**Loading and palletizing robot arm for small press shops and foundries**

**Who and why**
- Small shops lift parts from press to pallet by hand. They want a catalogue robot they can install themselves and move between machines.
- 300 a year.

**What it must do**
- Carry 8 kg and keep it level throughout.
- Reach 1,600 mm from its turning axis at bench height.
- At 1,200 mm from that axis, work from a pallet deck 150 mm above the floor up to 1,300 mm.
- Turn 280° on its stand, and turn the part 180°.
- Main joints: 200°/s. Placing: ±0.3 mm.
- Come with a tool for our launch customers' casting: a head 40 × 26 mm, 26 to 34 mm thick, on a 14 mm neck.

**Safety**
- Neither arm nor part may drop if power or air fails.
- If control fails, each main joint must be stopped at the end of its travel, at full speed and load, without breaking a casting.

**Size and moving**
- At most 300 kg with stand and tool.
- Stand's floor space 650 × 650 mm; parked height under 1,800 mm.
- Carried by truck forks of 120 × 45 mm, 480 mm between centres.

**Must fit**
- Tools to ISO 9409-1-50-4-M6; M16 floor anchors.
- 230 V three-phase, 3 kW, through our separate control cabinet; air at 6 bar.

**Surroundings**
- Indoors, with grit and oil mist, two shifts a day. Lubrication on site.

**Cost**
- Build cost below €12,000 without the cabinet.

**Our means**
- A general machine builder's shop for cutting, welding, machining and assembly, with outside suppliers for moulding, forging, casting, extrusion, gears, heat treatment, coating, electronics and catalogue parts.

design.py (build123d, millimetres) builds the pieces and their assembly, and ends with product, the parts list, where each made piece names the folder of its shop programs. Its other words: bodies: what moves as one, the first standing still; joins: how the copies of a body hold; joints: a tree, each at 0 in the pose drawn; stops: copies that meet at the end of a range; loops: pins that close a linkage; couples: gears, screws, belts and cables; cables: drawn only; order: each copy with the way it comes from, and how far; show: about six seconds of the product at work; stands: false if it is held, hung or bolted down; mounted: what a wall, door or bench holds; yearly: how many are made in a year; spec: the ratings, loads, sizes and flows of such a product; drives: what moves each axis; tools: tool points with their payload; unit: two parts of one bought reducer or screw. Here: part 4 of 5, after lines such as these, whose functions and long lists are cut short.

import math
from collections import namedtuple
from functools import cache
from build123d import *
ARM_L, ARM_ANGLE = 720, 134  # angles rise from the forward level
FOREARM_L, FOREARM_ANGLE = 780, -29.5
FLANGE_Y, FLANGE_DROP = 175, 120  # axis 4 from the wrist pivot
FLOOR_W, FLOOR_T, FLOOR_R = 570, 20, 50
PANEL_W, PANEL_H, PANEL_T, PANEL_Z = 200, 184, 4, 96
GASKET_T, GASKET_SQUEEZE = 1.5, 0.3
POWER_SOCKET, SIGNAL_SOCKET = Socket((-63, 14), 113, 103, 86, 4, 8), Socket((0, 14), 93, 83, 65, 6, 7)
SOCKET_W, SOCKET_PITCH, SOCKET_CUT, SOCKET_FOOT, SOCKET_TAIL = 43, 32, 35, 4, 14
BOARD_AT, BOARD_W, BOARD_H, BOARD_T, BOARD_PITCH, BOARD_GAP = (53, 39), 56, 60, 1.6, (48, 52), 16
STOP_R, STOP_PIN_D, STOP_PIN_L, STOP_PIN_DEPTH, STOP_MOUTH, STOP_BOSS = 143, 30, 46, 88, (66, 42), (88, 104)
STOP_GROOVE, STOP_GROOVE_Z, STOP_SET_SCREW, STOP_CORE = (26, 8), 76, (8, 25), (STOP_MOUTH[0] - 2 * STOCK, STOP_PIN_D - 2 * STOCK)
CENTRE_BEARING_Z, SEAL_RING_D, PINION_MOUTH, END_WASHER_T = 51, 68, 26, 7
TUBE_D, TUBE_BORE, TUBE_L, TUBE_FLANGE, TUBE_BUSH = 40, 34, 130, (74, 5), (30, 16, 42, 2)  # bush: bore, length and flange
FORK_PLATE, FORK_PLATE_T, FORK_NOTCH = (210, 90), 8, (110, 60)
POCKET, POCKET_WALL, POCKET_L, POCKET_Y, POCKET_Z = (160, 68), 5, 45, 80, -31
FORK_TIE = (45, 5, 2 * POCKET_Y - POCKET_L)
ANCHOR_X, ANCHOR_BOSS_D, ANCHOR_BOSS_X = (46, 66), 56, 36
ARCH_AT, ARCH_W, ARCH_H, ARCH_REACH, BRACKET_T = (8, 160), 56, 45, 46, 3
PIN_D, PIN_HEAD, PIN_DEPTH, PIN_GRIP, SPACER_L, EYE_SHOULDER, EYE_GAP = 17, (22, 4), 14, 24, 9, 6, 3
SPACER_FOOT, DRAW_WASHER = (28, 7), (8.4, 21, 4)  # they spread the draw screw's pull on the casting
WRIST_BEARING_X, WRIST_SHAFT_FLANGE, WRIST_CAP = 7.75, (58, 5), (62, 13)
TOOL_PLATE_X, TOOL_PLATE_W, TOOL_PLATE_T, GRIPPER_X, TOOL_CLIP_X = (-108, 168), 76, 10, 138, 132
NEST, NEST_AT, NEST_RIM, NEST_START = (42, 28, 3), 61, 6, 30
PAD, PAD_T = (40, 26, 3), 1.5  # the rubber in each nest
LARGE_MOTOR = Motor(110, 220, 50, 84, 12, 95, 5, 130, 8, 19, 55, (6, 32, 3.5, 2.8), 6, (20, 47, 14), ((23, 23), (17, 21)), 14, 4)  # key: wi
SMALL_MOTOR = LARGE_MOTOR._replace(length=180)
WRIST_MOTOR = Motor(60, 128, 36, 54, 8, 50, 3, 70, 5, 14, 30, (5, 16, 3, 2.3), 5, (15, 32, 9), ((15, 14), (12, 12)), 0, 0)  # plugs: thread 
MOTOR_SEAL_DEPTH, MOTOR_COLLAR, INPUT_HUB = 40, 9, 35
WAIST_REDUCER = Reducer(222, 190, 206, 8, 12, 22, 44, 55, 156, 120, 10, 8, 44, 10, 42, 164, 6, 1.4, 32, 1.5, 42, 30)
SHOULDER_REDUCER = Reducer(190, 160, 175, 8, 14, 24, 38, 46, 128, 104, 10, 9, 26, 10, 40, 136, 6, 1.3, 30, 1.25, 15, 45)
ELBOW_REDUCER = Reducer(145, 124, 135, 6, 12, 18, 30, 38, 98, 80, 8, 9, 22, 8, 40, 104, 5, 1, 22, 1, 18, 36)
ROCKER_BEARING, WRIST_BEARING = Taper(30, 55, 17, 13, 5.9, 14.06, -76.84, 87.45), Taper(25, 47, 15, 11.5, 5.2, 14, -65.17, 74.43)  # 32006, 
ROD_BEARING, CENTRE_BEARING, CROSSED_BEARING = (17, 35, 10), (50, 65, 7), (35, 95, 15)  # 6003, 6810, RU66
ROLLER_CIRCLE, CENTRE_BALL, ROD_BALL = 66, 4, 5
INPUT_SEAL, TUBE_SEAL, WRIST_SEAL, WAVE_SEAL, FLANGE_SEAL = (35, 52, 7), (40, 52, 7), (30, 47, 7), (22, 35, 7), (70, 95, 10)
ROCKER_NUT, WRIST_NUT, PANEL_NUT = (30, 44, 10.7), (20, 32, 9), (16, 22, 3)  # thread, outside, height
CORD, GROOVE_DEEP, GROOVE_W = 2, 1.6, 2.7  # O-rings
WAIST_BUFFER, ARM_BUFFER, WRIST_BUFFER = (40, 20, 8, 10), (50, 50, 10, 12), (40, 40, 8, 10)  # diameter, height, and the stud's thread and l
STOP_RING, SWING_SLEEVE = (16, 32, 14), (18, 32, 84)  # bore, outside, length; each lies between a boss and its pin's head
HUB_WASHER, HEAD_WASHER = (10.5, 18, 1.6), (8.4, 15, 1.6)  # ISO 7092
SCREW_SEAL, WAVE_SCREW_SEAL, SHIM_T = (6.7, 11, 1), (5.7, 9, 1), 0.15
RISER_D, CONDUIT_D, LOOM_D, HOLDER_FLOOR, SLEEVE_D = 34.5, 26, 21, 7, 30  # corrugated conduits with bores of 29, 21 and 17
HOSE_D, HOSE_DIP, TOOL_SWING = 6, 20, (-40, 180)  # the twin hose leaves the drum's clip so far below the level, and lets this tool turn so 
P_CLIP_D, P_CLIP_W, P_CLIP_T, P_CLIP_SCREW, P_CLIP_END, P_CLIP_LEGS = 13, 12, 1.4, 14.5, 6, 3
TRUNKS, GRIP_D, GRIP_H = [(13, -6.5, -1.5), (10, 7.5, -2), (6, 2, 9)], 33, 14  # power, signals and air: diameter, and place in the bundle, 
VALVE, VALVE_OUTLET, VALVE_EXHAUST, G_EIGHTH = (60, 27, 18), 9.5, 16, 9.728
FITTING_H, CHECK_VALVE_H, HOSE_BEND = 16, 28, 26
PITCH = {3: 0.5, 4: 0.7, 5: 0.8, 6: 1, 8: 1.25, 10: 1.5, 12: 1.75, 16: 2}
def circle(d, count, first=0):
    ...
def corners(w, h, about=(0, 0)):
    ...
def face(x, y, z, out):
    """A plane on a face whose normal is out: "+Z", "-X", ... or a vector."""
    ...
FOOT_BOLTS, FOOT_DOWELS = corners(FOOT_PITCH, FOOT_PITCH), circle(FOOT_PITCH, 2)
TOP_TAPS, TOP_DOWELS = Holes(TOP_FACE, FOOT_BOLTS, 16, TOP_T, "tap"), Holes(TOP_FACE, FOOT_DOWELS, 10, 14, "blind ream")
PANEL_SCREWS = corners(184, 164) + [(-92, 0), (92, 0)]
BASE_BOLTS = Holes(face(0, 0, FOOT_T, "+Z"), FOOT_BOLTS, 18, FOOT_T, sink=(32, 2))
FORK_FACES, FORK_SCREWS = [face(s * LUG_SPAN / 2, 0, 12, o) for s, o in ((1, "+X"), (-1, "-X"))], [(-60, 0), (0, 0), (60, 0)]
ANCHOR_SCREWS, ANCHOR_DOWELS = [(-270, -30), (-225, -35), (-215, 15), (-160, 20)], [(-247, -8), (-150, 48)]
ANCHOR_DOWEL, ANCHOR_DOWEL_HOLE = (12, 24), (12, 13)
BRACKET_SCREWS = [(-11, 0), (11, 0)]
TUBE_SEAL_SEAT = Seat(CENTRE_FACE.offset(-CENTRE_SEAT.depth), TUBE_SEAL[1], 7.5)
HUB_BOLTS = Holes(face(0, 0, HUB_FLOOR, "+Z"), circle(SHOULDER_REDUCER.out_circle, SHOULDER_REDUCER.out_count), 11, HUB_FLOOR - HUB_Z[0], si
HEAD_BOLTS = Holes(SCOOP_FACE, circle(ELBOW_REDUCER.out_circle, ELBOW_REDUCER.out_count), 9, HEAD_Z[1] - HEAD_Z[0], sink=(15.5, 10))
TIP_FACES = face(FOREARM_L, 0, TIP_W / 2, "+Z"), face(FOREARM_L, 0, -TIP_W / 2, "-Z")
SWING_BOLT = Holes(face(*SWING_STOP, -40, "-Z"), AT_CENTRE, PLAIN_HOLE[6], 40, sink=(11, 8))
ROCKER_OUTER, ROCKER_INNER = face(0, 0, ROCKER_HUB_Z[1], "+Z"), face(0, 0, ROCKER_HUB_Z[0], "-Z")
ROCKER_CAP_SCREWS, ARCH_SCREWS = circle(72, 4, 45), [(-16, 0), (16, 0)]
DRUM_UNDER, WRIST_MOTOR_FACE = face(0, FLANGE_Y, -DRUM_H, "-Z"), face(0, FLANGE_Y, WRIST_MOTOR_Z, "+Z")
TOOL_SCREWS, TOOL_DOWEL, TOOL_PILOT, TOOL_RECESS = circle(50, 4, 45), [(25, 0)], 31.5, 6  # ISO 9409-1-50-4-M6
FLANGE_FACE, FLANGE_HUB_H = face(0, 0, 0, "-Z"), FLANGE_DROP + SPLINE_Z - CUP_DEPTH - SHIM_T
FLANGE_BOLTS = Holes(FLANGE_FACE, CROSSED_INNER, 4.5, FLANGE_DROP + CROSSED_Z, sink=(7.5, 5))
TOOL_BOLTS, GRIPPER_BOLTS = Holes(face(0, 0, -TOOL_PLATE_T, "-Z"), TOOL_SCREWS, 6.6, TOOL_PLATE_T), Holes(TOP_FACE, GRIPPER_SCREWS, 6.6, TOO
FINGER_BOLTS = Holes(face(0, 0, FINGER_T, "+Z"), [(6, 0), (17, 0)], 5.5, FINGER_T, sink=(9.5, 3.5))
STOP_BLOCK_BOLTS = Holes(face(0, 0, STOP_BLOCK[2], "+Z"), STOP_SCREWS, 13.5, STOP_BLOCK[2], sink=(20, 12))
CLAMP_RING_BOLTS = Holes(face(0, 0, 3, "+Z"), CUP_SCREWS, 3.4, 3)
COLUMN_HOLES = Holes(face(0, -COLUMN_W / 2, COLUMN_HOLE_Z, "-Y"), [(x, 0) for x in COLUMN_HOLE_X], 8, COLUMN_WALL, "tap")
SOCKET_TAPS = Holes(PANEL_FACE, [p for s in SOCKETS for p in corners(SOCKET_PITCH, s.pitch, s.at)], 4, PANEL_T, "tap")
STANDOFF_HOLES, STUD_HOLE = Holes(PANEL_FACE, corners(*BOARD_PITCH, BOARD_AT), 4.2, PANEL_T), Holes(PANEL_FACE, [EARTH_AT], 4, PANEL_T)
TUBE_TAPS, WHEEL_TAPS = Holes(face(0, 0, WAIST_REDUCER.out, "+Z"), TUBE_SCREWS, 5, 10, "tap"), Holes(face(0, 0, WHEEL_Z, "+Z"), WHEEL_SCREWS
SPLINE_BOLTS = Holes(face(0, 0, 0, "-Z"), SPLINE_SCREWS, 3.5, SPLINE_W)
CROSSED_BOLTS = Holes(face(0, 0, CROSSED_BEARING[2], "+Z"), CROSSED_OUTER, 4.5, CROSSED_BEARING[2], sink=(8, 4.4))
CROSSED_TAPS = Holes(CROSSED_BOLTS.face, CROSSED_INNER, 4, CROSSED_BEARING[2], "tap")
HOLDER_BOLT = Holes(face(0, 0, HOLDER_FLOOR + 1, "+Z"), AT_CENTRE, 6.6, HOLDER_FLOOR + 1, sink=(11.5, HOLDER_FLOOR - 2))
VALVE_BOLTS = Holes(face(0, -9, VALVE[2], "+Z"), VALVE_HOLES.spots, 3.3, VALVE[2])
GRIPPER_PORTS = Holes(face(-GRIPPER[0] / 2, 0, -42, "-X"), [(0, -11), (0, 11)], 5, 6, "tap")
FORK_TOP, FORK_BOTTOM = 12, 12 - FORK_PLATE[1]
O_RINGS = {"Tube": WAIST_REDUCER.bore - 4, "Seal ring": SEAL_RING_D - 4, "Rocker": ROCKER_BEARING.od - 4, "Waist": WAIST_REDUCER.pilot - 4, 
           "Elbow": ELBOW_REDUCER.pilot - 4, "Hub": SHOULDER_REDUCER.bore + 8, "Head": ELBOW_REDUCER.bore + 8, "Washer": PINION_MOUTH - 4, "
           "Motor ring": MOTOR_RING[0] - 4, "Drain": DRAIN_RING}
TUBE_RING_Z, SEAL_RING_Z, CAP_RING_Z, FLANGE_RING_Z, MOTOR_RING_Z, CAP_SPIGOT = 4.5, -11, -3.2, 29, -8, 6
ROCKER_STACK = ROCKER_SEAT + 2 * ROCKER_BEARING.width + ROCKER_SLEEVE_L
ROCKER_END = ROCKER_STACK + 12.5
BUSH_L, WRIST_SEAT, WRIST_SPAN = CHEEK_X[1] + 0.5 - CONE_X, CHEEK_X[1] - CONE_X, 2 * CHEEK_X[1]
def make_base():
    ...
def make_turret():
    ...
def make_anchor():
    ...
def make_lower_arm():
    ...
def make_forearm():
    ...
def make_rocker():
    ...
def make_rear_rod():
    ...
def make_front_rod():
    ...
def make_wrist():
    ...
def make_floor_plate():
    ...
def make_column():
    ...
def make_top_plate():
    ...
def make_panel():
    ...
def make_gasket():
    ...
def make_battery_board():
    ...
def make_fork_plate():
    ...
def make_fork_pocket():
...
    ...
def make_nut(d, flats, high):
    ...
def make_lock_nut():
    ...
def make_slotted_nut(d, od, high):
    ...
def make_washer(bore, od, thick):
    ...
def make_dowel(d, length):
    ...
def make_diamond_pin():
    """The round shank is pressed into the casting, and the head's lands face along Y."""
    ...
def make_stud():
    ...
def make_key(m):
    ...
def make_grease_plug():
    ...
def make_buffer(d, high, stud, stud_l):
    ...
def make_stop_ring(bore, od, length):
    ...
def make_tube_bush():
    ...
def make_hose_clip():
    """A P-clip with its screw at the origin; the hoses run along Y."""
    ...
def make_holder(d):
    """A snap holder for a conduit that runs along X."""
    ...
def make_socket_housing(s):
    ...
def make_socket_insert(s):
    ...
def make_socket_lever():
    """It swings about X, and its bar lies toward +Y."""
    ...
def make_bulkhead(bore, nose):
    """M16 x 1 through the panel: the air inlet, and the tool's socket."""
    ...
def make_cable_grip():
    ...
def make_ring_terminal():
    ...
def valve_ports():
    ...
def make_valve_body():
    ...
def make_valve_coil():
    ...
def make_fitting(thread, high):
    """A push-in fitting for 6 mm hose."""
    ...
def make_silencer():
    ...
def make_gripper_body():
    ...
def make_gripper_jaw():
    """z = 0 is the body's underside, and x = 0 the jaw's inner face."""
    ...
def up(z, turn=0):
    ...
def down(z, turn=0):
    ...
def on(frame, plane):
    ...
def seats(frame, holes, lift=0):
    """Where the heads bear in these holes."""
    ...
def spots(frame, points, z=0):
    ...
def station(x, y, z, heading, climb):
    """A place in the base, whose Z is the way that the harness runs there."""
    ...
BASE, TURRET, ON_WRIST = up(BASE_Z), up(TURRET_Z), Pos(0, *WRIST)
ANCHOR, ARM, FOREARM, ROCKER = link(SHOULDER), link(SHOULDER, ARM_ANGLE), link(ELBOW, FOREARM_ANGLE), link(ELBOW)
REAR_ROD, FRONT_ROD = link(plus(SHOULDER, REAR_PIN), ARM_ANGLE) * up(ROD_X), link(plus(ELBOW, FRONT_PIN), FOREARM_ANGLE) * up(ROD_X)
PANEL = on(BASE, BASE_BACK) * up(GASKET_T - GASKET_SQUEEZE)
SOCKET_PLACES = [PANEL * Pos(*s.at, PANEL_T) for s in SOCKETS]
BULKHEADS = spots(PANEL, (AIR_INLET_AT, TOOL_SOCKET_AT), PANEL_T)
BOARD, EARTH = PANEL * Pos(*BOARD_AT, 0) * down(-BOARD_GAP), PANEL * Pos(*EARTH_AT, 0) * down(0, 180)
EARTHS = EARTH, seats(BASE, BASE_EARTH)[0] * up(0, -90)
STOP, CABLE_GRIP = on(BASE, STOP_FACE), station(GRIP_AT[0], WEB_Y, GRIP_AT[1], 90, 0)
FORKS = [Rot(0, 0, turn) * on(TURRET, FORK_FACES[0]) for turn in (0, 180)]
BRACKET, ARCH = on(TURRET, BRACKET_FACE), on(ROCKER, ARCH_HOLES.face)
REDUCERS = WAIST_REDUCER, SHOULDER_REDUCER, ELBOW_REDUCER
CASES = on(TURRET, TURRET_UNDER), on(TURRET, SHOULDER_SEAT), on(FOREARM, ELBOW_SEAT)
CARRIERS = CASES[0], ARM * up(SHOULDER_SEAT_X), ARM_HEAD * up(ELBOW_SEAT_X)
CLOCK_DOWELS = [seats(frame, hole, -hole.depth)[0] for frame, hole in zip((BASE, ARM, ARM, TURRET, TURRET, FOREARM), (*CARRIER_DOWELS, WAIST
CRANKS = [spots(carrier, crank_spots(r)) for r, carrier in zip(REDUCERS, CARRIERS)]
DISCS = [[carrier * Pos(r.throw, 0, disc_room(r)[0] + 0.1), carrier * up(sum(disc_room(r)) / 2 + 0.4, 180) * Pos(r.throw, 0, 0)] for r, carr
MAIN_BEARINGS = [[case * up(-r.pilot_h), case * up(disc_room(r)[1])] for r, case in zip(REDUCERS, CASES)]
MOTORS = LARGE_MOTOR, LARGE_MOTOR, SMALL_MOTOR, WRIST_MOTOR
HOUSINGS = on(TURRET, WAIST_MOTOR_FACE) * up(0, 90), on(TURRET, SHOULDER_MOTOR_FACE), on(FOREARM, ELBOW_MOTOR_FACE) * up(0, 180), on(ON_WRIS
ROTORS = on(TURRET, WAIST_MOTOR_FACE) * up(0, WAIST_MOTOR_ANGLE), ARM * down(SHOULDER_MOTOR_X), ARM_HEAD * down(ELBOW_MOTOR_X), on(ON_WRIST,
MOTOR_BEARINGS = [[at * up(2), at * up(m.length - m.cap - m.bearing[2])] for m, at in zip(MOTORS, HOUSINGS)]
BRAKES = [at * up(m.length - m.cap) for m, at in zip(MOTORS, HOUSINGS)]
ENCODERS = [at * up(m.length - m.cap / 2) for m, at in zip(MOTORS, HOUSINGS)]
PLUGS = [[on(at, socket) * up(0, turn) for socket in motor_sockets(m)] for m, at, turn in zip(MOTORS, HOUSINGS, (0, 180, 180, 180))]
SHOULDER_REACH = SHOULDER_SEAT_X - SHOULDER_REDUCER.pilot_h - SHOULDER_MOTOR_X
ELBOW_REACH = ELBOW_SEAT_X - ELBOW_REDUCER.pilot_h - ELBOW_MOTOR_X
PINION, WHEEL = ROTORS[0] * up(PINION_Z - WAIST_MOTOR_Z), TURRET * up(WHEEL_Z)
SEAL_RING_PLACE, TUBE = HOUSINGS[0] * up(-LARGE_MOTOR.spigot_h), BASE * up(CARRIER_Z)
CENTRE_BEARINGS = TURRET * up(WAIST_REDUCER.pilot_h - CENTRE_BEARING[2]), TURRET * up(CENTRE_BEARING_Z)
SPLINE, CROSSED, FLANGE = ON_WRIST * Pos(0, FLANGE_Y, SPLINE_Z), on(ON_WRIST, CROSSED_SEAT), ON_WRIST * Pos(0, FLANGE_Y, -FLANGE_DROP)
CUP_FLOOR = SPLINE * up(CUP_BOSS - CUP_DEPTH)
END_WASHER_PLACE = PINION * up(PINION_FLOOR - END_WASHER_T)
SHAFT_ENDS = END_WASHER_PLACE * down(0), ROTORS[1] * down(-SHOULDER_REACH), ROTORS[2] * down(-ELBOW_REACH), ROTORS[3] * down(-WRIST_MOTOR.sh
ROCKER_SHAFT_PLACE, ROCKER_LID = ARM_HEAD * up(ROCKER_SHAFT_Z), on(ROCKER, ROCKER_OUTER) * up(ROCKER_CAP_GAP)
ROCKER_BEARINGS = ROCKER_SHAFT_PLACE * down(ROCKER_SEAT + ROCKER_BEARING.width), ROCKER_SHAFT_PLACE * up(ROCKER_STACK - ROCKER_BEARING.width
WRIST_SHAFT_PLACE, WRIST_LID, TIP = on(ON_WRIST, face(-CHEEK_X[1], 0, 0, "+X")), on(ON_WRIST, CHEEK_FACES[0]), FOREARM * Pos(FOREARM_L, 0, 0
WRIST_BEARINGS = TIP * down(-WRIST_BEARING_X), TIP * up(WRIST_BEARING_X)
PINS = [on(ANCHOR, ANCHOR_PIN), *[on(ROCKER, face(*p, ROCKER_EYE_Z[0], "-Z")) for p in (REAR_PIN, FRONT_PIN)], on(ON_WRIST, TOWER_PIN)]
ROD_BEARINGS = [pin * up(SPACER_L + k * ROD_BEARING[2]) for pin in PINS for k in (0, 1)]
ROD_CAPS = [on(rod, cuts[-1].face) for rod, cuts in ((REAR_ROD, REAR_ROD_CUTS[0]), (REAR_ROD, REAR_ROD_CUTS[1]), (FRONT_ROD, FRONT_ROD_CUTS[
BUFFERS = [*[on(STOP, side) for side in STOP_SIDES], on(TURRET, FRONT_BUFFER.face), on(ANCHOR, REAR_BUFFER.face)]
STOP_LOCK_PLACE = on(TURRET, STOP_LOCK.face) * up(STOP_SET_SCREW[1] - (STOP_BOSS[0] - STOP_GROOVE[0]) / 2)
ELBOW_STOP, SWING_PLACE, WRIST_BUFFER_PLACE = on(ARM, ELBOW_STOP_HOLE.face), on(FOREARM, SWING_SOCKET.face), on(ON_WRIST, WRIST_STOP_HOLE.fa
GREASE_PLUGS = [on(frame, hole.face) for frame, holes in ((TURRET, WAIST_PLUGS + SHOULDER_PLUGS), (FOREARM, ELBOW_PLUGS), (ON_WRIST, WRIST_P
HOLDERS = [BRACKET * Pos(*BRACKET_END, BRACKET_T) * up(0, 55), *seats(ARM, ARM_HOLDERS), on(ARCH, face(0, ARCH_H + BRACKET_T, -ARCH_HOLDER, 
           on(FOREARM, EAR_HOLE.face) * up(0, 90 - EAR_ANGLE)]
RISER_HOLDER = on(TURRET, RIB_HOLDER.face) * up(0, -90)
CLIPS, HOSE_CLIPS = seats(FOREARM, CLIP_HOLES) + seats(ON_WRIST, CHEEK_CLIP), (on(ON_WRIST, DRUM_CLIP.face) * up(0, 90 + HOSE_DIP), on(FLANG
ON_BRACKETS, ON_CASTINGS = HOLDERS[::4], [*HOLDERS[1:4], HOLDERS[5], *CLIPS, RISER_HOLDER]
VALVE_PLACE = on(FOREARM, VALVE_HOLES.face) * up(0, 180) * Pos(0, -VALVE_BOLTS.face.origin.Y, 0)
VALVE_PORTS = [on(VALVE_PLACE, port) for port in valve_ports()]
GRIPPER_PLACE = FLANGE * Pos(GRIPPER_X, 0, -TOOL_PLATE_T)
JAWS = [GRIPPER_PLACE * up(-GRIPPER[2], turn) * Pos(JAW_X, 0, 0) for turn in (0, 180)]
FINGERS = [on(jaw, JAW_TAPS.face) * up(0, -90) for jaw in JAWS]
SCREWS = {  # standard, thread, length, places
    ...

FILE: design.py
    "Wrist motor screw": ("ISO4762", 5, 16, spots(HOUSINGS[3], circle(WRIST_MOTOR.circle, 4, 45), WRIST_MOTOR.flange)),
    "Wave generator screw": ("ISO4762", 5, 12, [SHAFT_ENDS[3] * up(WAVE_SCREW_SEAL[2])]),
    "Spline screw": ("ISO4762", 3, 12, seats(SPLINE, SPLINE_BOLTS)),
    "Cup screw": ("ISO4762", 3, 16, seats(CUP_FLOOR, CLAMP_RING_BOLTS)),
    "Bearing screw": ("ISO4762", 4, 20, seats(CROSSED, CROSSED_BOLTS)),
    "Flange screw": ("ISO4762", 4, 30, seats(FLANGE, FLANGE_BOLTS)),
    "Tool screw": ("ISO4762", 6, 20, seats(FLANGE, TOOL_BOLTS)),
    "Gripper screw": ("ISO4762", 6, 20, seats(FLANGE, GRIPPER_BOLTS)),
    "Finger screw": ("ISO4762", 5, 20, [place for finger in FINGERS for place in seats(finger, FINGER_BOLTS)]),
    "Stop block screw": ("ISO4762", 12, 25, seats(STOP, STOP_BLOCK_BOLTS)),
    "Swing pin screw": ("ISO4762", 6, 40, seats(FOREARM, SWING_BOLT)),
    "Fork screw": ("ISO4762", 10, 20, [place for fork in FORKS for place in spots(fork, FORK_SCREWS, FORK_PLATE_T)]),
    "Bracket screw": ("ISO4762", 6, 12, spots(BRACKET, BRACKET_SCREWS, BRACKET_T) + spots(ARCH, ARCH_SCREWS, BRACKET_T)),
    "Holder screw": ("ISO7380", 6, 12, [seats(holder, HOLDER_BOLT)[0] for holder in ON_CASTINGS]),
    "Holder bolt": ("ISO7380", 6, 14, [seats(holder, HOLDER_BOLT)[0] for holder in ON_BRACKETS]),
    "Valve screw": ("ISO4762", 3, 25, seats(VALVE_PLACE, VALVE_BOLTS)),
    "Panel screw": ("ISO7380", 5, 12, spots(PANEL, PANEL_SCREWS, PANEL_T)),
    "Socket screw": ("ISO7380", 4, 8, seats(PANEL, SOCKET_TAPS, SOCKET_FOOT)),
    "Board screw": ("ISO7045", 3, 6, spots(BOARD, corners(*BOARD_PITCH), BOARD_T)),
    "Earth screw": ("ISO4762", 4, 12, [EARTHS[1] * up(1.7)]),
    "Hose clip screw": ("ISO7380", 5, 12, [clip * up(P_CLIP_LEGS) for clip in HOSE_CLIPS]),
    "Column screw": ("ISO7380", 8, 10, seats(up(FLOOR_T), COLUMN_HOLES)),
}


def screws(name):
    return [place * make_screw(*SCREWS[name][:3]) for place in SCREWS[name][3]]


if __name__ == "__main__":
    assembly = Compound(children=[
        up(0) * make_floor_plate(),  # Floor plate-1
        up(FLOOR_T) * make_column(),  # Column-1
        BASE * make_top_plate(),  # Top plate-1
        *[place * make_dowel(10, 30) for place in spots(BASE, FOOT_DOWELS, -TOP_DOWELS.depth)],  # Foot dowel
        BASE * make_base(),  # Base-1
        *[place * make_washer(17, 30, 3) for place in seats(BASE, BASE_BOLTS)],  # Foot washer
        PANEL * up(-GASKET_T) * make_gasket(),  # Gasket-1
        PANEL * make_panel(),  # Connector panel-1
        SOCKET_PLACES[0] * make_socket_housing(POWER_SOCKET),  # Power socket housing-1
        SOCKET_PLACES[0] * make_socket_insert(POWER_SOCKET),  # Power socket insert-1
        *[SOCKET_PLACES[0] * up(12, turn) * Pos(0, POWER_SOCKET.cut_out / 2 - 17, 0) * make_socket_lever() for turn in (0, 180)],  # Power socket lever
        SOCKET_PLACES[1] * make_socket_housing(SIGNAL_SOCKET),  # Signal socket housing-1
        SOCKET_PLACES[1] * make_socket_insert(SIGNAL_SOCKET),  # Signal socket insert-1
        *[SOCKET_PLACES[1] * up(12, turn) * Pos(0, SIGNAL_SOCKET.cut_out / 2 - 17, 0) * make_socket_lever() for turn in (0, 180)],  # Signal socket lever
        BULKHEADS[0] * make_bulkhead(6, 16),  # Air inlet-1
        BULKHEADS[1] * make_bulkhead(10, 10),  # Tool socket-1
        *[place * down(-PANEL_T) * make_slotted_nut(*PANEL_NUT) for place in BULKHEADS],  # Panel nut
        EARTH * up(-PANEL_T) * make_stud(),  # Earth stud-1
        *[place * make_ring_terminal() for place in EARTHS],  # Earth terminal
        *[place * up(0.8) * make_washer(4.1, 7.6, 0.9) for place in EARTHS],  # Earth washer
        EARTH * up(1.7) * make_nut(4, 7, 3.2),  # Earth nut-1
        *[place * down(0) * make_washer(3, 4.2, BOARD_GAP + PANEL_T) for place in seats(PANEL, STANDOFF_HOLES)],  # Standoff
        BOARD * make_battery_board(),  # Battery board-1
        STOP * make_stop_block(),  # Stop block-1
        TUBE * make_cable_tube(),  # Cable tube-1
        CABLE_GRIP * make_cable_grip(),  # Cable grip-1

        *[TUBE * end * make_tube_bush() for end in (down(-TUBE_FLANGE[1]), up(TUBE_L))],  # Tube bush
        on(CARRIERS[0], drain_port()) * up(-GROOVE_DEEP / 2) * make_o_ring(O_RINGS["Drain"]),  # Drain O-ring-1
        TUBE * up(TUBE_RING_Z) * make_o_ring(O_RINGS["Tube"]),  # Tube O-ring-1

        TURRET * make_turret(),  # Turret-1
        on(TURRET, TUBE_SEAL_SEAT.face) * up(-TUBE_SEAL_SEAT.depth) * make_shaft_seal(*TUBE_SEAL),  # Tube seal-1
        CENTRE_BEARINGS[1] * make_inner_ring(*CENTRE_BEARING, CENTRE_BALL),  # Centre bearing inner ring-1
        CENTRE_BEARINGS[1] * make_outer_ring(*CENTRE_BEARING, CENTRE_BALL),  # Centre bearing outer ring-1
        CENTRE_BEARINGS[0] * make_washer(CENTRE_BEARING[0] + 0.04, *CENTRE_BEARING[1:]),  # Waist reducer centre bearing-1
        CASES[0] * make_reducer_case(WAIST_REDUCER, 0),  # Waist reducer case-1
        CARRIERS[0] * make_reducer_carrier(WAIST_REDUCER),  # Waist reducer carrier-1
        *[place * make_reducer_bearing(WAIST_REDUCER) for place in MAIN_BEARINGS[0]],  # Waist reducer bearing
        CASES[0] * down(WAIST_REDUCER.collar) * make_reducer_seal(WAIST_REDUCER),  # Waist reducer seal-1
        *[place * make_reducer_crank(WAIST_REDUCER) for place in CRANKS[0]],  # Waist reducer crank
        *[place * make_reducer_disc(WAIST_REDUCER) for place in DISCS[0]],  # Waist reducer disc
        TURRET * make_centre_gear(),  # Waist reducer centre gear-1
        CASES[0] * up(-WAIST_REDUCER.pilot_h / 2) * make_o_ring(O_RINGS["Waist"]),  # Waist O-ring-1
        WHEEL * make_waist_wheel(),  # Waist wheel-1
        PINION * make_waist_pinion(),  # Waist pinion-1
        END_WASHER_PLACE * make_end_washer(),  # End washer-1
        END_WASHER_PLACE * up(END_WASHER_T / 2) * make_o_ring(O_RINGS["Washer"]),  # Washer O-ring-1
        *[place * make_washer(*SCREW_SEAL) for place in SHAFT_ENDS[:3]],  # Screw seal
        SEAL_RING_PLACE * make_seal_ring(),  # Seal ring-1
        SEAL_RING_PLACE * up(SEAL_RING_Z) * make_o_ring(O_RINGS["Seal ring"]),  # Seal ring O-ring-1
        *[place * make_shaft_seal(*INPUT_SEAL) for place in (SEAL_RING_PLACE * down(-10.5), *[at * down(-MOTOR_SEAL_DEPTH - 0.5) for at in HOUSINGS[1:3]], on(ROCKER, ROCKER_INNER) * down(-0.5))],  # Shaft seal
        *[place * make_motor_housing(LARGE_MOTOR) for place in HOUSINGS[:2]],  # Large motor housing
        *[place * make_motor_stator(LARGE_MOTOR) for place in HOUSINGS[:2]],  # Large motor stator
        *[place * make_motor_rotor(LARGE_MOTOR) for place in ROTORS[:2]],  # Large motor rotor
        *[place * make_motor_bearing(LARGE_MOTOR) for place in MOTOR_BEARINGS[0] + MOTOR_BEARINGS[1]],  # Large motor bearing
        *[place * make_motor_brake(LARGE_MOTOR) for place in BRAKES[:2]],  # Large motor brake
        *[place * make_motor_encoder(LARGE_MOTOR) for place in ENCODERS[:2]],  # Large motor encoder
        *[place * make_motor_cap(LARGE_MOTOR) for place in HOUSINGS[:2]],  # Large motor cap
        *[on(place, key_plane(LARGE_MOTOR)) * make_key(LARGE_MOTOR) for place in ROTORS[:3]],  # Motor key
        *[power * make_motor_plug(*LARGE_MOTOR.plugs[0]) for power, _ in PLUGS[:3]],  # Motor plug
        *[signal * make_motor_plug(*LARGE_MOTOR.plugs[1]) for _, signal in PLUGS[:3]],  # Encoder plug
        TURRET * Pos(0, STOP_R, 0) * down(0) * make_stop_pin(),  # Stop pin-1
        STOP_LOCK_PLACE * make_set_screw(*STOP_SET_SCREW),  # Stop pin screw-1
        *[place * make_fork_plate() for place in FORKS],  # Fork plate
        *[on(fork, face(y, POCKET_Z - FORK_TOP, FORK_PLATE_T + POCKET[0] / 2, "+X")) * up(0, 90) * make_fork_pocket() for fork in FORKS for y in (-POCKET_Y, POCKET_Y)],  # Fork pocket
        *[on(fork, face(0, POCKET_Z - FORK_TOP + (POCKET[1] - FORK_TIE[1]) / 2, FORK_PLATE_T + POCKET[0] / 2, "+X")) * up(0, 90) * make_fork_tie() for fork in FORKS],  # Fork tie
        BRACKET * make_turret_bracket(),  # Turret bracket-1
        ANCHOR * make_anchor(),  # Rod anchor-1
        *[place * make_dowel(*ANCHOR_DOWEL) for place in spots(ANCHOR, ANCHOR_DOWELS, ANCHOR_X[0] - ANCHOR_DOWEL_HOLE[1])],  # Anchor dowel

        CASES[1] * make_reducer_case(SHOULDER_REDUCER, ARM_ANGLE),  # Shoulder reducer case-1
        CARRIERS[1] * make_reducer_carrier(SHOULDER_REDUCER),  # Shoulder reducer carrier-1
        *[place * make_reducer_bearing(SHOULDER_REDUCER) for place in MAIN_BEARINGS[1]],  # Shoulder reducer bearing
        CASES[1] * down(SHOULDER_REDUCER.collar) * make_reducer_seal(SHOULDER_REDUCER),  # Shoulder reducer seal-1
        *[place * make_reducer_crank(SHOULDER_REDUCER) for place in CRANKS[1]],  # Shoulder reducer crank
        *[place * make_reducer_disc(SHOULDER_REDUCER) for place in DISCS[1]],  # Shoulder reducer disc
        ROTORS[1] * make_input_gear(SHOULDER_REDUCER, SHOULDER_REACH),  # Shoulder reducer input gear-1
        CASES[1] * up(-SHOULDER_REDUCER.pilot_h / 2) * make_o_ring(O_RINGS["Shoulder"]),  # Shoulder O-ring-1
        CARRIERS[1] * up(SHOULDER_REDUCER.out - GROOVE_DEEP / 2) * make_o_ring(O_RINGS["Hub"]),  # Hub O-ring-1
        ARM * make_lower_arm(),  # Lower arm-1
        *[place * make_washer(*HUB_WASHER) for place in seats(ARM, HUB_BOLTS)],  # Hub washer
        *[place * make_washer(*HEAD_WASHER) for place in seats(ARM, HEAD_BOLTS)],  # Head washer

        CASES[2] * make_reducer_case(ELBOW_REDUCER, ARM_ANGLE - FOREARM_ANGLE),  # Elbow reducer case-1
        CARRIERS[2] * make_reducer_carrier(ELBOW_REDUCER),  # Elbow reducer carrier-1
        *[place * make_reducer_bearing(ELBOW_REDUCER) for place in MAIN_BEARINGS[2]],  # Elbow reducer bearing
        CASES[2] * down(ELBOW_REDUCER.collar) * make_reducer_seal(ELBOW_REDUCER),  # Elbow reducer seal-1
        *[place * make_reducer_crank(ELBOW_REDUCER) for place in CRANKS[2]],  # Elbow reducer crank
        *[place * make_reducer_disc(ELBOW_REDUCER) for place in DISCS[2]],  # Elbow reducer disc
        ROTORS[2] * make_input_gear(ELBOW_REDUCER, ELBOW_REACH),  # Elbow reducer input gear-1
        CASES[2] * up(-ELBOW_REDUCER.pilot_h / 2) * make_o_ring(O_RINGS["Elbow"]),  # Elbow O-ring-1
        CARRIERS[2] * up(ELBOW_REDUCER.out - GROOVE_DEEP / 2) * make_o_ring(O_RINGS["Head"]),  # Head O-ring-1
        FOREARM * make_forearm(),  # Forearm-1
        HOUSINGS[2] * make_motor_housing(SMALL_MOTOR),  # Elbow motor housing-1
        HOUSINGS[2] * make_motor_stator(SMALL_MOTOR),  # Elbow motor stator-1
        ROTORS[2] * make_motor_rotor(SMALL_MOTOR),  # Elbow motor rotor-1
        *[place * make_motor_bearing(SMALL_MOTOR) for place in MOTOR_BEARINGS[2]],  # Elbow motor bearing
        BRAKES[2] * make_motor_brake(SMALL_MOTOR),  # Elbow motor brake-1
        ENCODERS[2] * make_motor_encoder(SMALL_MOTOR),  # Elbow motor encoder-1
        HOUSINGS[2] * make_motor_cap(SMALL_MOTOR),  # Elbow motor cap-1
        VALVE_PLACE * make_valve_body(),  # Valve body-1
        VALVE_PLACE * make_valve_coil(),  # Valve coil-1
        *[place * make_fitting(G_EIGHTH, FITTING_H) for place in VALVE_PORTS[:2]],  # Valve fitting
        VALVE_PORTS[2] * make_fitting(G_EIGHTH, CHECK_VALVE_H),  # Check valve-1
        *[place * make_silencer() for place in VALVE_PORTS[3:]],  # Silencer

        ROCKER_SHAFT_PLACE * make_rocker_shaft(),  # Rocker shaft-1
        ROCKER * make_rocker(),  # Rocker-1
        *[place * make_taper_cup(ROCKER_BEARING) for place in ROCKER_BEARINGS],  # Rocker bearing cup
        *[place * make_taper_cone(ROCKER_BEARING) for place in ROCKER_BEARINGS],  # Rocker bearing cone
        ROCKER_BEARINGS[0] * down(0) * make_rocker_sleeve(),  # Rocker sleeve-1
        ROCKER_BEARINGS[0] * down(0) * make_rocker_spacer(),  # Rocker spacer-1
        ROCKER_SHAFT_PLACE * up(ROCKER_STACK) * make_slotted_nut(*ROCKER_NUT),  # Rocker nut-1
        ROCKER_LID * make_rocker_cap(),  # Rocker cap-1
        ROCKER_LID * up(CAP_RING_Z) * make_o_ring(O_RINGS["Rocker"]),  # Rocker O-ring-1
        ARCH * make_arch_bracket(),  # Arch bracket-1
        REAR_ROD * make_rear_rod(),  # Rear rod-1
        FRONT_ROD * make_front_rod(),  # Front rod-1
        *[place * make_rod_pin() for place in PINS],  # Rod pin
        *[place * make_rod_spacer() for place in PINS],  # Rod spacer
        *[place * down(-PIN_GRIP) * make_washer(*DRAW_WASHER) for place in PINS],  # Draw washer
        *[place * make_inner_ring(*ROD_BEARING, ROD_BALL) for place in ROD_BEARINGS],  # Rod bearing inner ring
        *[place * make_outer_ring(*ROD_BEARING, ROD_BALL) for place in ROD_BEARINGS],  # Rod bearing outer ring
        *[place * make_rod_cap() for place in ROD_CAPS],  # Rod cap

        ON_WRIST * make_wrist(),  # Wrist-1
        *[place * make_taper_cup(WRIST_BEARING) for place in WRIST_BEARINGS],  # Wrist bearing cup
        *[place * make_taper_cone(WRIST_BEARING) for place in WRIST_BEARINGS],  # Wrist bearing cone
        TIP * up(-WRIST_BEARING_X) * make_wrist_spacer(),  # Wrist spacer-1
        *[on(FOREARM, plane) * down(-0.5) * make_shaft_seal(*WRIST_SEAL) for plane in TIP_FACES[::-1]],  # Wrist seal
        WRIST_SHAFT_PLACE * make_wrist_shaft(),  # Wrist shaft-1
        WRIST_LID * up(0.5 - BUSH_L) * make_wrist_bush(),  # Wrist bush-1
        WRIST_LID * up(0.5) * make_slotted_nut(*WRIST_NUT),  # Wrist nut-1
        WRIST_LID * make_wrist_cap(),  # Wrist cap-1
        HOUSINGS[3] * make_motor_housing(WRIST_MOTOR),  # Wrist motor housing-1
        HOUSINGS[3] * make_motor_stator(WRIST_MOTOR),  # Wrist motor stator-1
        ROTORS[3] * make_motor_rotor(WRIST_MOTOR),  # Wrist motor rotor-1
        *[place * make_motor_bearing(WRIST_MOTOR) for place in MOTOR_BEARINGS[3]],  # Wrist motor bearing
        BRAKES[3] * make_motor_brake(WRIST_MOTOR),  # Wrist motor brake-1
        ENCODERS[3] * make_motor_encoder(WRIST_MOTOR),  # Wrist motor encoder-1
        HOUSINGS[3] * make_motor_cap(WRIST_MOTOR),  # Wrist motor cap-1
        on(ROTORS[3], key_plane(WRIST_MOTOR)) * make_key(WRIST_MOTOR),  # Wrist motor key-1
        PLUGS[3][0] * make_motor_plug(*WRIST_MOTOR.plugs[0]),  # Wrist motor plug-1
        PLUGS[3][1] * make_motor_plug(*WRIST_MOTOR.plugs[1]),  # Wrist encoder plug-1
        HOUSINGS[3] * make_motor_ring(),  # Motor ring-1
        HOUSINGS[3] * up(MOTOR_RING_Z) * make_o_ring(O_RINGS["Motor ring"]),  # Motor ring O-ring-1
        HOUSINGS[3] * down(-4) * make_shaft_seal(*WAVE_SEAL),  # Wave generator seal-1
        SPLINE * make_circular_spline(),  # Circular spline-1
        SPLINE * make_flexspline(),  # Flexspline-1
        SPLINE * make_wave_generator(),  # Wave generator-1
        SHAFT_ENDS[3] * make_washer(*WAVE_SCREW_SEAL),  # Wave screw seal-1
        CUP_FLOOR * make_clamp_ring(),  # Clamp ring-1
        FLANGE * up(FLANGE_HUB_H) * make_friction_shim(),  # Friction shim-1
        FLANGE * up(FLANGE_RING_Z) * make_o_ring(O_RINGS["Flange"]),  # Flange O-ring-1
        CROSSED * make_crossed_outer_ring(),  # Flange bearing outer ring-1
        CROSSED * make_crossed_inner_ring(),  # Flange bearing inner ring-1
        FLANGE * make_tool_flange(),  # Tool flange-1
        on(ON_WRIST, DRUM_UNDER) * down(-1) * make_shaft_seal(*FLANGE_SEAL),  # Flange seal-1
        FLANGE * up(-5) * make_centring_ring(),  # Centring ring-1
        FLANGE * Pos(*TOOL_DOWEL[0], -6) * make_dowel(6, 16),  # Tool dowel-1
        FLANGE * make_tool_plate(),  # Tool plate-1
        GRIPPER_PLACE * make_gripper_body(),  # Gripper body-1
        *[place * make_gripper_jaw() for place in JAWS],  # Gripper jaw
        *[place * make_finger() for place in FINGERS],  # Finger
        *[place * Pos(NEST_AT, 0, -PAD_T) * make_finger_pad() for place in FINGERS],  # Finger pad
        *[place * make_fitting(5, FITTING_H) for place in seats(GRIPPER_PLACE, GRIPPER_PORTS)],  # Gripper fitting

        *[place * make_buffer(*WAIST_BUFFER) for place in BUFFERS[:2]],  # Waist buffer
        *[place * make_buffer(*ARM_BUFFER) for place in BUFFERS[2:]],  # Arm buffer
        ELBOW_STOP * make_elbow_pin(),  # Elbow pin-1
        ELBOW_STOP * make_stop_ring(*STOP_RING),  # Elbow stop-1
        SWING_PLACE * make_swing_pin(),  # Swing pin-1
        SWING_PLACE * make_stop_ring(*SWING_SLEEVE),  # Swing sleeve-1
        WRIST_BUFFER_PLACE * make_buffer(*WRIST_BUFFER),  # Wrist stop-1
        *[place * make_diamond_pin() for place in CLOCK_DOWELS],  # Clocking dowel
        *[place * make_grease_plug() for place in GREASE_PLUGS],  # Grease plug
        *[place * make_holder(CONDUIT_D) for place in HOLDERS],  # Conduit holder
        RISER_HOLDER * make_holder(RISER_D),  # Riser holder-1
        *[place * make_holder(LOOM_D) for place in CLIPS],  # Loom clip
        *[place * make_hose_clip() for place in HOSE_CLIPS],  # Hose clip
        *[holder * down(-BRACKET_T) * make_lock_nut() for holder in ON_BRACKETS],  # Holder nut
        *screws("Foot screw"),  # Foot screw
        *screws("Waist carrier screw"),  # Waist carrier screw
        *screws("Waist case screw"),  # Waist case screw
        *screws("Wheel screw"),  # Wheel screw
        *screws("Tube screw"),  # Tube screw
        *screws("Pinion screw"),  # Pinion screw
        *screws("Motor screw"),  # Motor screw
        *screws("Shoulder gear screw"),  # Shoulder gear screw
        *screws("Shoulder case screw"),  # Shoulder case screw
        *screws("Hub screw"),  # Hub screw
        *screws("Anchor screw"),  # Anchor screw
        *screws("Elbow gear screw"),  # Elbow gear screw
        *screws("Elbow case screw"),  # Elbow case screw
        *screws("Head screw"),  # Head screw
        *screws("Rocker shaft screw"),  # Rocker shaft screw
        *screws("Rocker cap screw"),  # Rocker cap screw
        *screws("Draw screw"),  # Draw screw
        *screws("Rod cap screw"),  # Rod cap screw
        *screws("Wrist shaft screw"),  # Wrist shaft screw
        *screws("Wrist cap screw"),  # Wrist cap screw
        *screws("Wrist motor screw"),  # Wrist motor screw
        *screws("Wave generator screw"),  # Wave generator screw
        *screws("Spline screw"),  # Spline screw
        *screws("Cup screw"),  # Cup screw
        *screws("Bearing screw"),  # Bearing screw
        *screws("Flange screw"),  # Flange screw
        *screws("Tool screw"),  # Tool screw
        *screws("Gripper screw"),  # Gripper screw
        *screws("Finger screw"),  # Finger screw
        *screws("Stop block screw"),  # Stop block screw
        *screws("Swing pin screw"),  # Swing pin screw
        *screws("Fork screw"),  # Fork screw
        *screws("Bracket screw"),  # Bracket screw
        *screws("Holder screw"),  # Holder screw
        *screws("Holder bolt"),  # Holder bolt
        *screws("Valve screw"),  # Valve screw
        *screws("Panel screw"),  # Panel screw
        *screws("Socket screw"),  # Socket screw
        *screws("Board screw"),  # Board screw
        *screws("Earth screw"),  # Earth screw
        *screws("Hose clip screw"),  # Hose clip screw
        *screws("Column screw"),  # Column screw
    ])


# The product
def copies(name, *numbers):
    """copies("Pin", 3): Pin-1 to Pin-3; copies("Pin", 2, 4): Pin-2 to Pin-4; all of a kind of screw if no number is given."""
    first, last = (1, *(numbers or [len(SCREWS[name][3])]))[-2:]
    return [f"{name}-{k}" for k in range(first, last + 1)]


def point(frame, x=0, y=0, z=0):
    return [round(v, 3) for v in (frame * Pos(x, y, z)).position]


def way(frame, x=0, y=0, z=1):
    return [round(v, 5) + 0 for v in (frame * Pos(x, y, z)).position - frame.position]


def made(material, finish, *names, **more):
    return {name: {"folder": name.lower().replace(" ", "_"), "material": material, "finish": finish, **more} for name in names}


def bought(name, material, finish, grams=None, threads=None):
    return {"bought": name, "material": material, "finish": finish, **({"grams": grams} if grams else {}), **({"threads": threads} if threads else {})}


def thread(male, d, pitch, start, end, frame=Location()):
    return {"male": male, "d": d, "pitch": pitch, "from": point(frame, z=start), "to": point(frame, z=end)}


def tapped(*features):
    return [thread(False, h.d, h.pitch or PITCH[h.d], 0, -h.depth, place) for h in features for place in seats(Location(), h)]


def stud(buffer):
    d, length = buffer[2:]
    return [thread(True, d, PITCH[d], 0, -length)]


def motor_pieces(name, m, title, grams):
    sockets = [[thread(True, d, 1, 0, 8, plane.location)] for (d, _), plane in zip(m.plugs, motor_sockets(m))]
    parts = [("housing", "aluminium", BLACK, sockets[0]), ("stator", "electrical steel and copper", "copper", None), ("rotor", "steel and magnets", STEEL, tapped(shaft_thread(m))),
             ("bearing", "bearing steel", STEEL, None), ("brake", "steel", "zinc steel", None), ("encoder", "FR4", "green plastic", None), ("cap", "aluminium", BLACK, sockets[1])]
    return {f"{name} motor {part}": bought(title, material, finish, g, threads) for (part, material, finish, threads), g in zip(parts, grams)}


def reducer_pieces(name, r, title):
    waist = r is WAIST_REDUCER
    parts = [("case", "blackened steel", None), ("carrier", "grey steel", tapped(output_holes(r), *[TUBE_TAPS] * waist)), ("bearing", STEEL, None), ("crank", STEEL, None), ("disc", STEEL, None),
             *([("centre gear", STEEL, tapped(WHEEL_TAPS)), ("centre bearing", STEEL, None)] if waist else [("input gear", STEEL, None)])]
    return {f"{name} reducer seal": bought(title, "rubber NBR", RUBBER), **{f"{name} reducer {part}": bought(title, "alloy steel", finish, threads=threads) for part, finish, threads in parts}}


def motor_body(name, k):
    """What stands still in the k-th motor of this kind."""
    return [f"{name} motor {part}-{k}" for part in ("housing", "stator", "brake", "encoder", "cap")] + copies(f"{name} motor bearing", 2 * k - 1, 2 * k)


def reducer_case(name):
    return [f"{name} reducer case-1", f"{name} reducer seal-1", *copies(f"{name} reducer bearing", 2)]


def reducer_unit(name):
    return [*reducer_case(name), f"{name} reducer carrier-1", *copies(f"{name} reducer crank", 3), *copies(f"{name} reducer disc", 2)]


def pin_stack(k):
    return [f"Rod pin-{k}", f"Rod spacer-{k}", f"Draw washer-{k}", f"Draw screw-{k}", *copies("Rod bearing inner ring", 2 * k - 1, 2 * k)]


def eye_stack(k):
    return [f"Rod cap-{k}", *copies("Rod cap screw", 3 * k - 2, 3 * k), *copies("Rod bearing outer ring", 2 * k - 1, 2 * k)]


def hinge(name, parent, body, at, axis, **more):
    return {"name": name, "type": "hinge", "on": parent, "moves": body, "at": point(at), "axis": axis, **more}


def put(names, source=None, travel=60):
    step = {"put": [names] if isinstance(names, str) else names}
    return {**step, "from": way(source) if isinstance(source, Location) else source, "travel": travel} if source is not None else step


def drive_in(name, *numbers):
    """These screws go in, each from its head's side."""
    names = copies(name, *numbers)
    return put(names, SCREWS[name][3][int(names[0].rsplit("-")[-1]) - 1], SCREWS[name][2] + 20)


def group(name, *steps):
    return {"group": name, "steps": list(steps)}


def each(name, places, first=1, travel=30):
    return [put(f"{name}-{k}", place, travel) for k, place in enumerate(places, first)]


def rod_steps(name, ends, side):
    """A rod takes its bearings on the bench, is slid between its two bosses, and is pinned."""
    steps = [group(name, put(f"{name}-1"), *[put([f"Rod bearing {r} ring-{n}" for r in ("inner", "outer")], PINS[k - 1], 40) for k in ends for n in (2 * k - 1, 2 * k)],
                   *[put(f"Rod spacer-{k}", PINS[k - 1] * down(0), 20) for k in ends]), put(f"@{name}", side, 120)]
    for k in ends:
        steps += [put(f"Rod pin-{k}", PINS[k - 1]), put(f"Draw washer-{k}", PINS[k - 1] * down(0)), drive_in("Draw screw", k, k),
                  put(f"Rod cap-{k}", PINS[k - 1], 15), drive_in("Rod cap screw", 3 * k - 2, 3 * k)]
    return steps


def via(body, frame, *points):
    """Points of a cable on one body; a fourth entry is the way that it runs there."""
    return [[body, point(frame, *p[:3]), *([way(frame, *p[3])] if len(p) > 3 else [])] for p in points]


def held(body, holder, d, along=0):
    return via(body, holder, (along, 0, HOLDER_FLOOR + d / 2, X))


def into(body, place, z=0):
    """A cable's end, which runs into a plug or fitting along its axis."""
    return via(body, place, (0, 0, z, BELOW))


def bent(body, frame, radius, *corners):
    """Points of a cable that runs straight from corner to corner, and takes each with this radius."""
    corners, points = [Vector(corner) for corner in corners], []
    for before, corner, after in zip(corners, corners[1:], corners[2:]):
        a, b = (corner - before).normalized(), (after - corner).normalized()
        half = math.radians(a.get_angle(b)) / 2
        reach, rise = radius * math.tan(half), radius / math.cos(half) - radius
        points += [(*corner - a * reach, a), (*corner + (b - a).normalized() * rise, (a + b).normalized()), (*corner + b * reach, b)]
    return via(body, frame, *points)


def service_loop(ends, radius, y, *corners):
    """From the panel's back to the cable grip: a trunk turns into the upright plane at y, and goes round the box through these corners (x, z)."""
    tail, grip = [(BASE.inverse() * place).position for place in ends]
    return bent("frame", BASE, radius, tail, *[(x, y, z) for x, z in ((tail.X, tail.Z), *corners, (grip.X, grip.Z))], grip)


def cable(d, finish, *runs):
    return {"d": d, "finish": finish, "through": [p for run in runs for p in run]}


ORANGE, BLACK, STEEL, RUBBER = "#f26a1b paint", "#1b1c1f paint", "ground steel", "black rubber"
X, Y, Z, LEFT, BACK, BELOW = [1, 0, 0], [0, 1, 0], [0, 0, 1], [-1, 0, 0], [0, -1, 0], [0, 0, -1]
SERVO = "AC servo motor {} frame, {}, 230 V, with 24 V brake and 17-bit multi-turn absolute encoder"
WAVE, GRIP = "strain wave reducer, size 20 cup set with 14 mm hub, 50 to 1, 25 N m", "parallel gripper: double-acting air cylinder with closing spring, rack and pinion, bore 32, stroke 22, 270 N a jaw at 6 bar, 80 N without air"
SOLENOID, CROSSED_NAME = "five-port air valve with spring return and 24 V 2 W coil, G1/8", "bolted crossed roller bearing 35 x 95 x 15, sealed, static 22.3 kN"
GEARED = [("Waist", "frame", BELOW), ("Shoulder", "lower arm", X), ("Elbow", "lower arm", X)]
# Each crank's turns for one of its joint, and each input's
CRANK_RATIO = -WAIST_REDUCER.pins, -SHOULDER_REDUCER.pins, ELBOW_REDUCER.pins
WAIST_RATIO, SHOULDER_RATIO, ELBOW_RATIO = [1 + r.pins * r.planet / r.sun for r in REDUCERS]
PAINTED = "Anchor screw", "Hub screw", "Rod cap screw", "Wrist shaft screw", "Wrist cap screw", "Swing pin screw"
WORLD, TAILS = Location(), [[on(plug, plug_tail(d)) for plug, (_, d) in zip(pair, m.plugs)] for m, pair in zip(MOTORS, PLUGS)]
GRIPPED = [("jaw 1", X), ("jaw 2", LEFT)]
WAIST_BRANCH, ELBOW_BRANCH, WRIST_BRANCH = (0, 0, 214), (0, 116, -49), 16  # where leads leave the harness; at the wrist, past the last clip
BASE_LOOP = [station(*at) for at in ((-62, -44, 122, 118, -20), (-78, 20, 96, 76, -22), (-20, 78, 62, 14, -18), (56, 58, 42, -44, -10), (78, -20, 32, -104, -4),
                                     (22, -76, 34, -168, 8), (-42, -54, 62, -232, 34), (-38, -12, 120, -330, 58), (0, 0, 196, -360, 90))]
SERVICE_LOOPS = [(39, -160, (-63, 22), (72, 22), (72, 135.5)), (30, -147, (-34, 78), (-34, 30), (40, 30), (40, 136)), (20, -139, (57, 22), (-80, 22), (-80, 125))]  # bend radius, plane, corners

TRUNK_RUNS = [via("frame", start, (0, 0, -depth, BELOW)) + service_loop((start * up(-depth), CABLE_GRIP * Pos(x, y, 0)), *loop) + via("frame", CABLE_GRIP, (x, y, 0, Z), (x, y, GRIP_H, Z))
              + [p for at in BASE_LOOP for p in via("frame", at, (x, y, 0, Z))] + via("turret", BASE_LOOP[-1], (x, y, TUBE_L + 14, Z))
              for (_, x, y), start, depth, loop in zip(TRUNKS, (*SOCKET_PLACES, BULKHEADS[0]), (SOCKET_TAIL, SOCKET_TAIL, 12), SERVICE_LOOPS)]
EARTH_LOOP = [(-63, -200, 84), (-63, -184, 84), (-40, -180, 58), (-48, -126, 52), (-48, -126, 18), (44, -126, 18), (44, -126, 76), (6, -126, 90), (6, -120, 118)]
TURRET_RUN = via("turret", TURRET, (-11, -99, 194), (27, -154, 154), (99, -157, 120)) + held("turret", HOLDERS[0], CONDUIT_D, -14)
ARM_RUN = [p for run in (held("turret", HOLDERS[0], CONDUIT_D), via("turret", WORLD, (214, 30, 620), (220, 122, 646), (212, 162, 730)), *[held("lower arm", holder, CONDUIT_D) for holder in HOLDERS[1:4]],
                         via("rocker", WORLD, (258, -301, 1280), (251, -302, 1395), (193, -288, 1470)), held("rocker", HOLDERS[4], CONDUIT_D),
                         via("rocker", WORLD, (65, -462, 1479)), via("forearm", WORLD, (8, -501, 1419), (-43, -451, 1365)), held("forearm", HOLDERS[5], CONDUIT_D), via("forearm", FOREARM, ELBOW_BRANCH)) for p in run]
WRIST_LOOP = [(-10, -84, 120), (-87, -63, 62), (-102, -17, 7)]  # slack for the forearm's whole swing
DRUM, TWIN = ON_WRIST * Pos(0, FLANGE_Y, 0), (-HOSE_D / 2, HOSE_D / 2)


def loom_run(side=0):
    """From the forearm's first clip over the wrist's pivot to the loom's end, so far beside its middle."""
    return [*[p for clip in CLIPS[:2] for p in held("forearm", clip * up(side), LOOM_D)], *via("forearm", ON_WRIST * up(side), WRIST_LOOP[0]), *via("wrist", ON_WRIST * up(side), *WRIST_LOOP[1:]),
            *[p for along in (0, WRIST_BRANCH) for p in held("wrist", up(side) * CLIPS[2], LOOM_D, along)]]


def clipped(body, clip, side, run):
    return via(body, clip, (side - P_CLIP_SCREW, 0, P_CLIP_D / 2 + P_CLIP_T, run))


def hose_arc(side):
    """One of the twin hoses: round the drum to the clip on its ear, and in a free arc of 280 to the clip on the tool plate."""
    return [*bent("wrist", DRUM * up(side), 20, (-78, -60, -14), (-78, 50, -14), (-14, 76, -8), (-14, 102, -17.5)), *clipped("wrist", HOSE_CLIPS[0], -side, BACK),
            *via("wrist", DRUM * up(side), (4, 148, -32), (47, 160, -37)), *via("flange", DRUM, (110 + 0.7 * side, 100, 0.7 * side - 51)), *clipped("flange", HOSE_CLIPS[1], side, Y)]


def hose_loop(fitting):
    """Under the tool plate a hose turns back to its fitting."""
    y, z = TOOL_PLATE_W / 2 + P_CLIP_D / 2 + P_CLIP_T, fitting.position.Z - FLANGE.position.Z
    return via("flange", FLANGE, (TOOL_CLIP_X - P_CLIP_SCREW + z, y, z, LEFT), (0, 2 * HOSE_BEND, z, LEFT), (-HOSE_BEND, HOSE_BEND, z, BACK), (0, 0, z, X))


product = {
    "name": "Four-axis palletizing robot, 8 kg",
    "yearly": 300,
    "pieces": {
        **made("mild steel S235", BLACK, "Floor plate", "Column", "Top plate", "Connector panel", "Turret bracket", "Arch bracket"),
        **made("structural steel S355", BLACK, "Fork plate", "Fork pocket", "Fork tie"),
        **made("cast iron", BLACK, "Base"),
        **made("ductile iron", ORANGE, "Turret", "Rod anchor"),  # these two and the rocker bear the stops' blows
        **made("ductile iron", BLACK, "Rocker"),
        **made("aluminium A356", ORANGE, "Lower arm", "Forearm", "Wrist", "Rear rod", "Front rod"),
        **made("aluminium 6061-T6", ORANGE, "Rod cap", "Wrist cap"),
        **made("aluminium 6061-T6", BLACK, "Rocker cap", "Tool plate", "Finger"),
        **made("aluminium 6061-T6", "aluminium", "Seal ring", "Motor ring"),
        **made("steel C45", "blackened steel", "End washer", "Rocker sleeve", "Rod spacer", "Clamp ring", "Centring ring", "Tool flange"),
        **made("steel C45", STEEL, "Rocker spacer", "Wrist spacer"),
        **made("alloy steel 42CrMo4", "blackened steel", "Stop block"),
        **made("alloy steel 42CrMo4", ORANGE, "Elbow pin"),
        **made("structural steel S355", "blackened steel", "Stop pin"),
        **made("structural steel S355", ORANGE, "Swing pin"),
        **made("alloy steel 42CrMo4", STEEL, "Waist wheel", "Waist pinion"),
        **made("alloy steel 42CrMo4", STEEL, "Cable tube", "Rod pin", "Wrist bush"),
        **made("alloy steel 42CrMo4", STEEL, "Rocker shaft", threads=[thread(True, ROCKER_NUT[0], 1.5, ROCKER_STACK - 1, ROCKER_END)]),
        **made("alloy steel 42CrMo4", ORANGE, "Wrist shaft", threads=[thread(True, WRIST_NUT[0], 1, WRIST_SPAN - 1, WRIST_SPAN + 10)]),
        **made("rubber NBR", RUBBER, "Gasket", "Finger pad"),
        **made("FR4", "green plastic", "Battery board"),
        **motor_pieces("Large", LARGE_MOTOR, SERVO.format(110, "1.8 kW, 6 N m at 3000 rpm, 5000 rpm at most"), (1900, 3300, 1900, 110, 750, 60, 170)),
        **motor_pieces("Elbow", SMALL_MOTOR, SERVO.format(110, "1.2 kW, 4 N m at 3000 rpm, 5000 rpm at most"), (1650, 2200, 1400, 110, 750, 60, 170)),
        **motor_pieces("Wrist", WRIST_MOTOR, SERVO.format(60, "400 W, 1.27 N m at 3000 rpm, 5000 rpm at most"), (450, 520, 360, 30, 180, 25, 65)),
        **reducer_pieces("Waist", WAIST_REDUCER, "hollow cycloidal reducer, 222 across, 31 to 1, 490 N m"),
        **reducer_pieces("Shoulder", SHOULDER_REDUCER, "compact cycloidal reducer, size 60N, 190 across, 121 to 1, 600 N m, 1500 N m to start and stop"),
        **reducer_pieces("Elbow", ELBOW_REDUCER, "compact cycloidal reducer, size 25N, 145 across, 81 to 1, 245 N m, 612 N m to start and stop"),
        "Circular spline": bought(WAVE, "cast iron", "grey steel"),
        "Flexspline": bought(WAVE, "alloy steel", "bright steel"),
        "Wave generator": bought(WAVE, "bearing steel", "bright steel"),
        "Flange bearing outer ring": bought(CROSSED_NAME, "bearing steel", STEEL),
        "Flange bearing inner ring": bought(CROSSED_NAME, "bearing steel", STEEL, threads=tapped(CROSSED_TAPS)),
        **{f"Centre bearing {r} ring": bought("thin ball bearing 6810, 50 x 65 x 7", "bearing steel", STEEL, 26) for r in ("inner", "outer")},
        **{f"Rod bearing {r} ring": bought("ball bearing 6003-2RS, 17 x 35 x 10, with a rubber seal on both sides", "bearing steel", STEEL, 20) for r in ("inner", "outer")},
        **{f"Rocker bearing {r}": bought("taper roller bearing 32006, 30 x 55 x 17", "bearing steel", STEEL) for r in ("cup", "cone")},
        **{f"Wrist bearing {r}": bought("taper roller bearing 32005, 25 x 47 x 15", "bearing steel", STEEL) for r in ("cup", "cone")},
        # The seals on the motors' hubs run at up to 4500 rpm and 8.2 m/s in grease, and so are of FKM
        **{name: bought("rotary shaft seal {} x {} x {}, type A, {}".format(*size, rubber.lower()), f"rubber {rubber}", RUBBER)
           for name, size, rubber in (("Shaft seal", INPUT_SEAL, "FKM"), ("Wave generator seal", WAVE_SEAL, "FKM"), ("Tube seal", TUBE_SEAL, "NBR"), ("Wrist seal", WRIST_SEAL, "NBR"), ("Flange seal", FLANGE_SEAL, "NBR"))},
        **{f"{name} O-ring": {"bought": f"ORING {bore}x{CORD}"} for name, bore in O_RINGS.items()},
        "Rocker nut": bought("self-locking shaft nut with nylon insert GUK M30x1.5, for a pronged socket", "steel", "bright steel", threads=[thread(False, ROCKER_NUT[0], 1.5, 0, ROCKER_NUT[2])]),
        "Wrist nut": bought("self-locking shaft nut KMK 4, M20x1", "steel", "bright steel", threads=[thread(False, WRIST_NUT[0], 1, 0, WRIST_NUT[2])]),
        "Panel nut": bought("slotted ring nut M16x1, 22 x 3", "brass", "nickel", threads=[thread(False, PANEL_NUT[0], 1, 0, PANEL_NUT[2])]),
        "Draw washer": bought("hardened thick washer DIN 7349 M8, 8.4 x 21 x 4", "steel", "blackened steel"),
        "Motor key": bought("parallel key DIN6885 A 6 x 6 x 32, steel C45", "steel C45", "bright steel"),
        "Wrist motor key": bought("parallel key DIN6885 A 5 x 5 x 16, steel C45", "steel C45", "bright steel"),
        "Grease plug": bought("taper screw plug DIN906 M10x1, steel, hexagon socket 5", "steel", "zinc steel", threads=[thread(True, 10, 1, 0, -8)]),
        "Waist buffer": bought("polyurethane stop buffer 40 x 20 with stud M8", "TPU", "black plastic", 55, stud(WAIST_BUFFER)),
        "Arm buffer": bought("polyurethane stop buffer 50 x 50 with stud M10, 92 Shore A", "TPU", "#f26a1b plastic", 150, stud(ARM_BUFFER)),
        "Wrist stop": bought("polyurethane stop buffer 40 x 40 with stud M8, 80 Shore A", "TPU", "#f26a1b plastic", 80, stud(WRIST_BUFFER)),
        "Elbow stop": bought("polyurethane buffer ring 16 x 32 x 14", "TPU", "#f26a1b plastic"),
        "Swing sleeve": bought("polyurethane tube 18 x 32, cut to 84", "TPU", "#f26a1b plastic"),
        "Stop pin screw": {"bought": "ISO4026 M{}x{}".format(*STOP_SET_SCREW)},
        "Screw seal": bought("bonded seal M6, 6.7 x 11 x 1, nitrile, 400 bar", "steel", "zinc steel"),
        "Wave screw seal": bought("bonded seal M5, 5.7 x 9 x 1, nitrile, 400 bar", "steel", "zinc steel"),
        "Friction shim": bought("diamond-coated friction shim for a size 20 cup's boss, 0.15 thick", "steel", "nickel"),
        "Hub washer": bought("hardened washer ISO 7092 M10, 10.5 x 18 x 1.6", "steel", ORANGE),
        "Head washer": bought("hardened washer ISO 7092 M8, 8.4 x 15 x 1.6", "steel", "blackened steel"),
        "Conduit holder": bought("snap holder for corrugated conduit 26", "PA6", "black plastic"),
        "Riser holder": bought("snap holder for corrugated conduit 34.5", "PA6", "black plastic"),
        "Loom clip": bought("snap holder for corrugated conduit 21", "PA6", "black plastic"),
        "Hose clip": bought("black nylon P-clip for a twin 6 mm hose, M5", "PA6", "black plastic"),
        "Tube bush": bought("flanged plastic bush 30 x 34 x 16", "acetal (POM)", "black plastic"),
        **{name: bought(f"keyed right-angle servo {title}", material, finish, grams, [thread(False, d, 1, 0, 8)]) for (d, _), (name, title, material, finish, grams) in zip(
            LARGE_MOTOR.plugs + WRIST_MOTOR.plugs,
            (("Motor plug", "power plug M23, 6 poles, 630 V, 28 A", "aluminium", BLACK, 70), ("Encoder plug", "signal plug M17, 12 poles, 60 V, 3.6 A", "aluminium", BLACK, 50),
             ("Wrist motor plug", "power plug M15, 6 poles, 630 V, 14 A", "PA6", "black plastic", 18), ("Wrist encoder plug", "signal plug M12, A-coded, 8 poles, 30 V, 2 A", "PA6", "black plastic", 12)))},
        **{f"{name} socket {part}": bought(f"heavy-duty bulkhead connector {title}", material, finish)
           for name, title in (("Power", "16B, 32 poles and earth, 500 V, 16 A"), ("Signal", "10B, 42 poles and earth, 250 V, 10 A"))
           for part, material, finish in (("housing", "aluminium", "#9a9da3 paint"), ("insert", "PC", "#6c6f75 plastic"), ("lever", "steel", "zinc steel"))},
        "Air inlet": bought("push-in bulkhead fitting M16x1, 6 mm tube, 10 bar", "brass", "nickel", threads=[thread(True, PANEL_NUT[0], 1, 0, -12)]),
        "Tool socket": bought("keyed round socket M16 for tool signals, 4 poles, 24 V, 5 A", "zinc", "nickel", threads=[thread(True, PANEL_NUT[0], 1, 0, -12)]),
        "Earth terminal": bought("ring terminal M4, 2.5 mm2", "copper", "tin"),
        "Valve body": bought(SOLENOID, "aluminium", "aluminium", 66, [thread(False, G_EIGHTH, 0.907, 0, -7.5, port.location) for port in valve_ports()]),
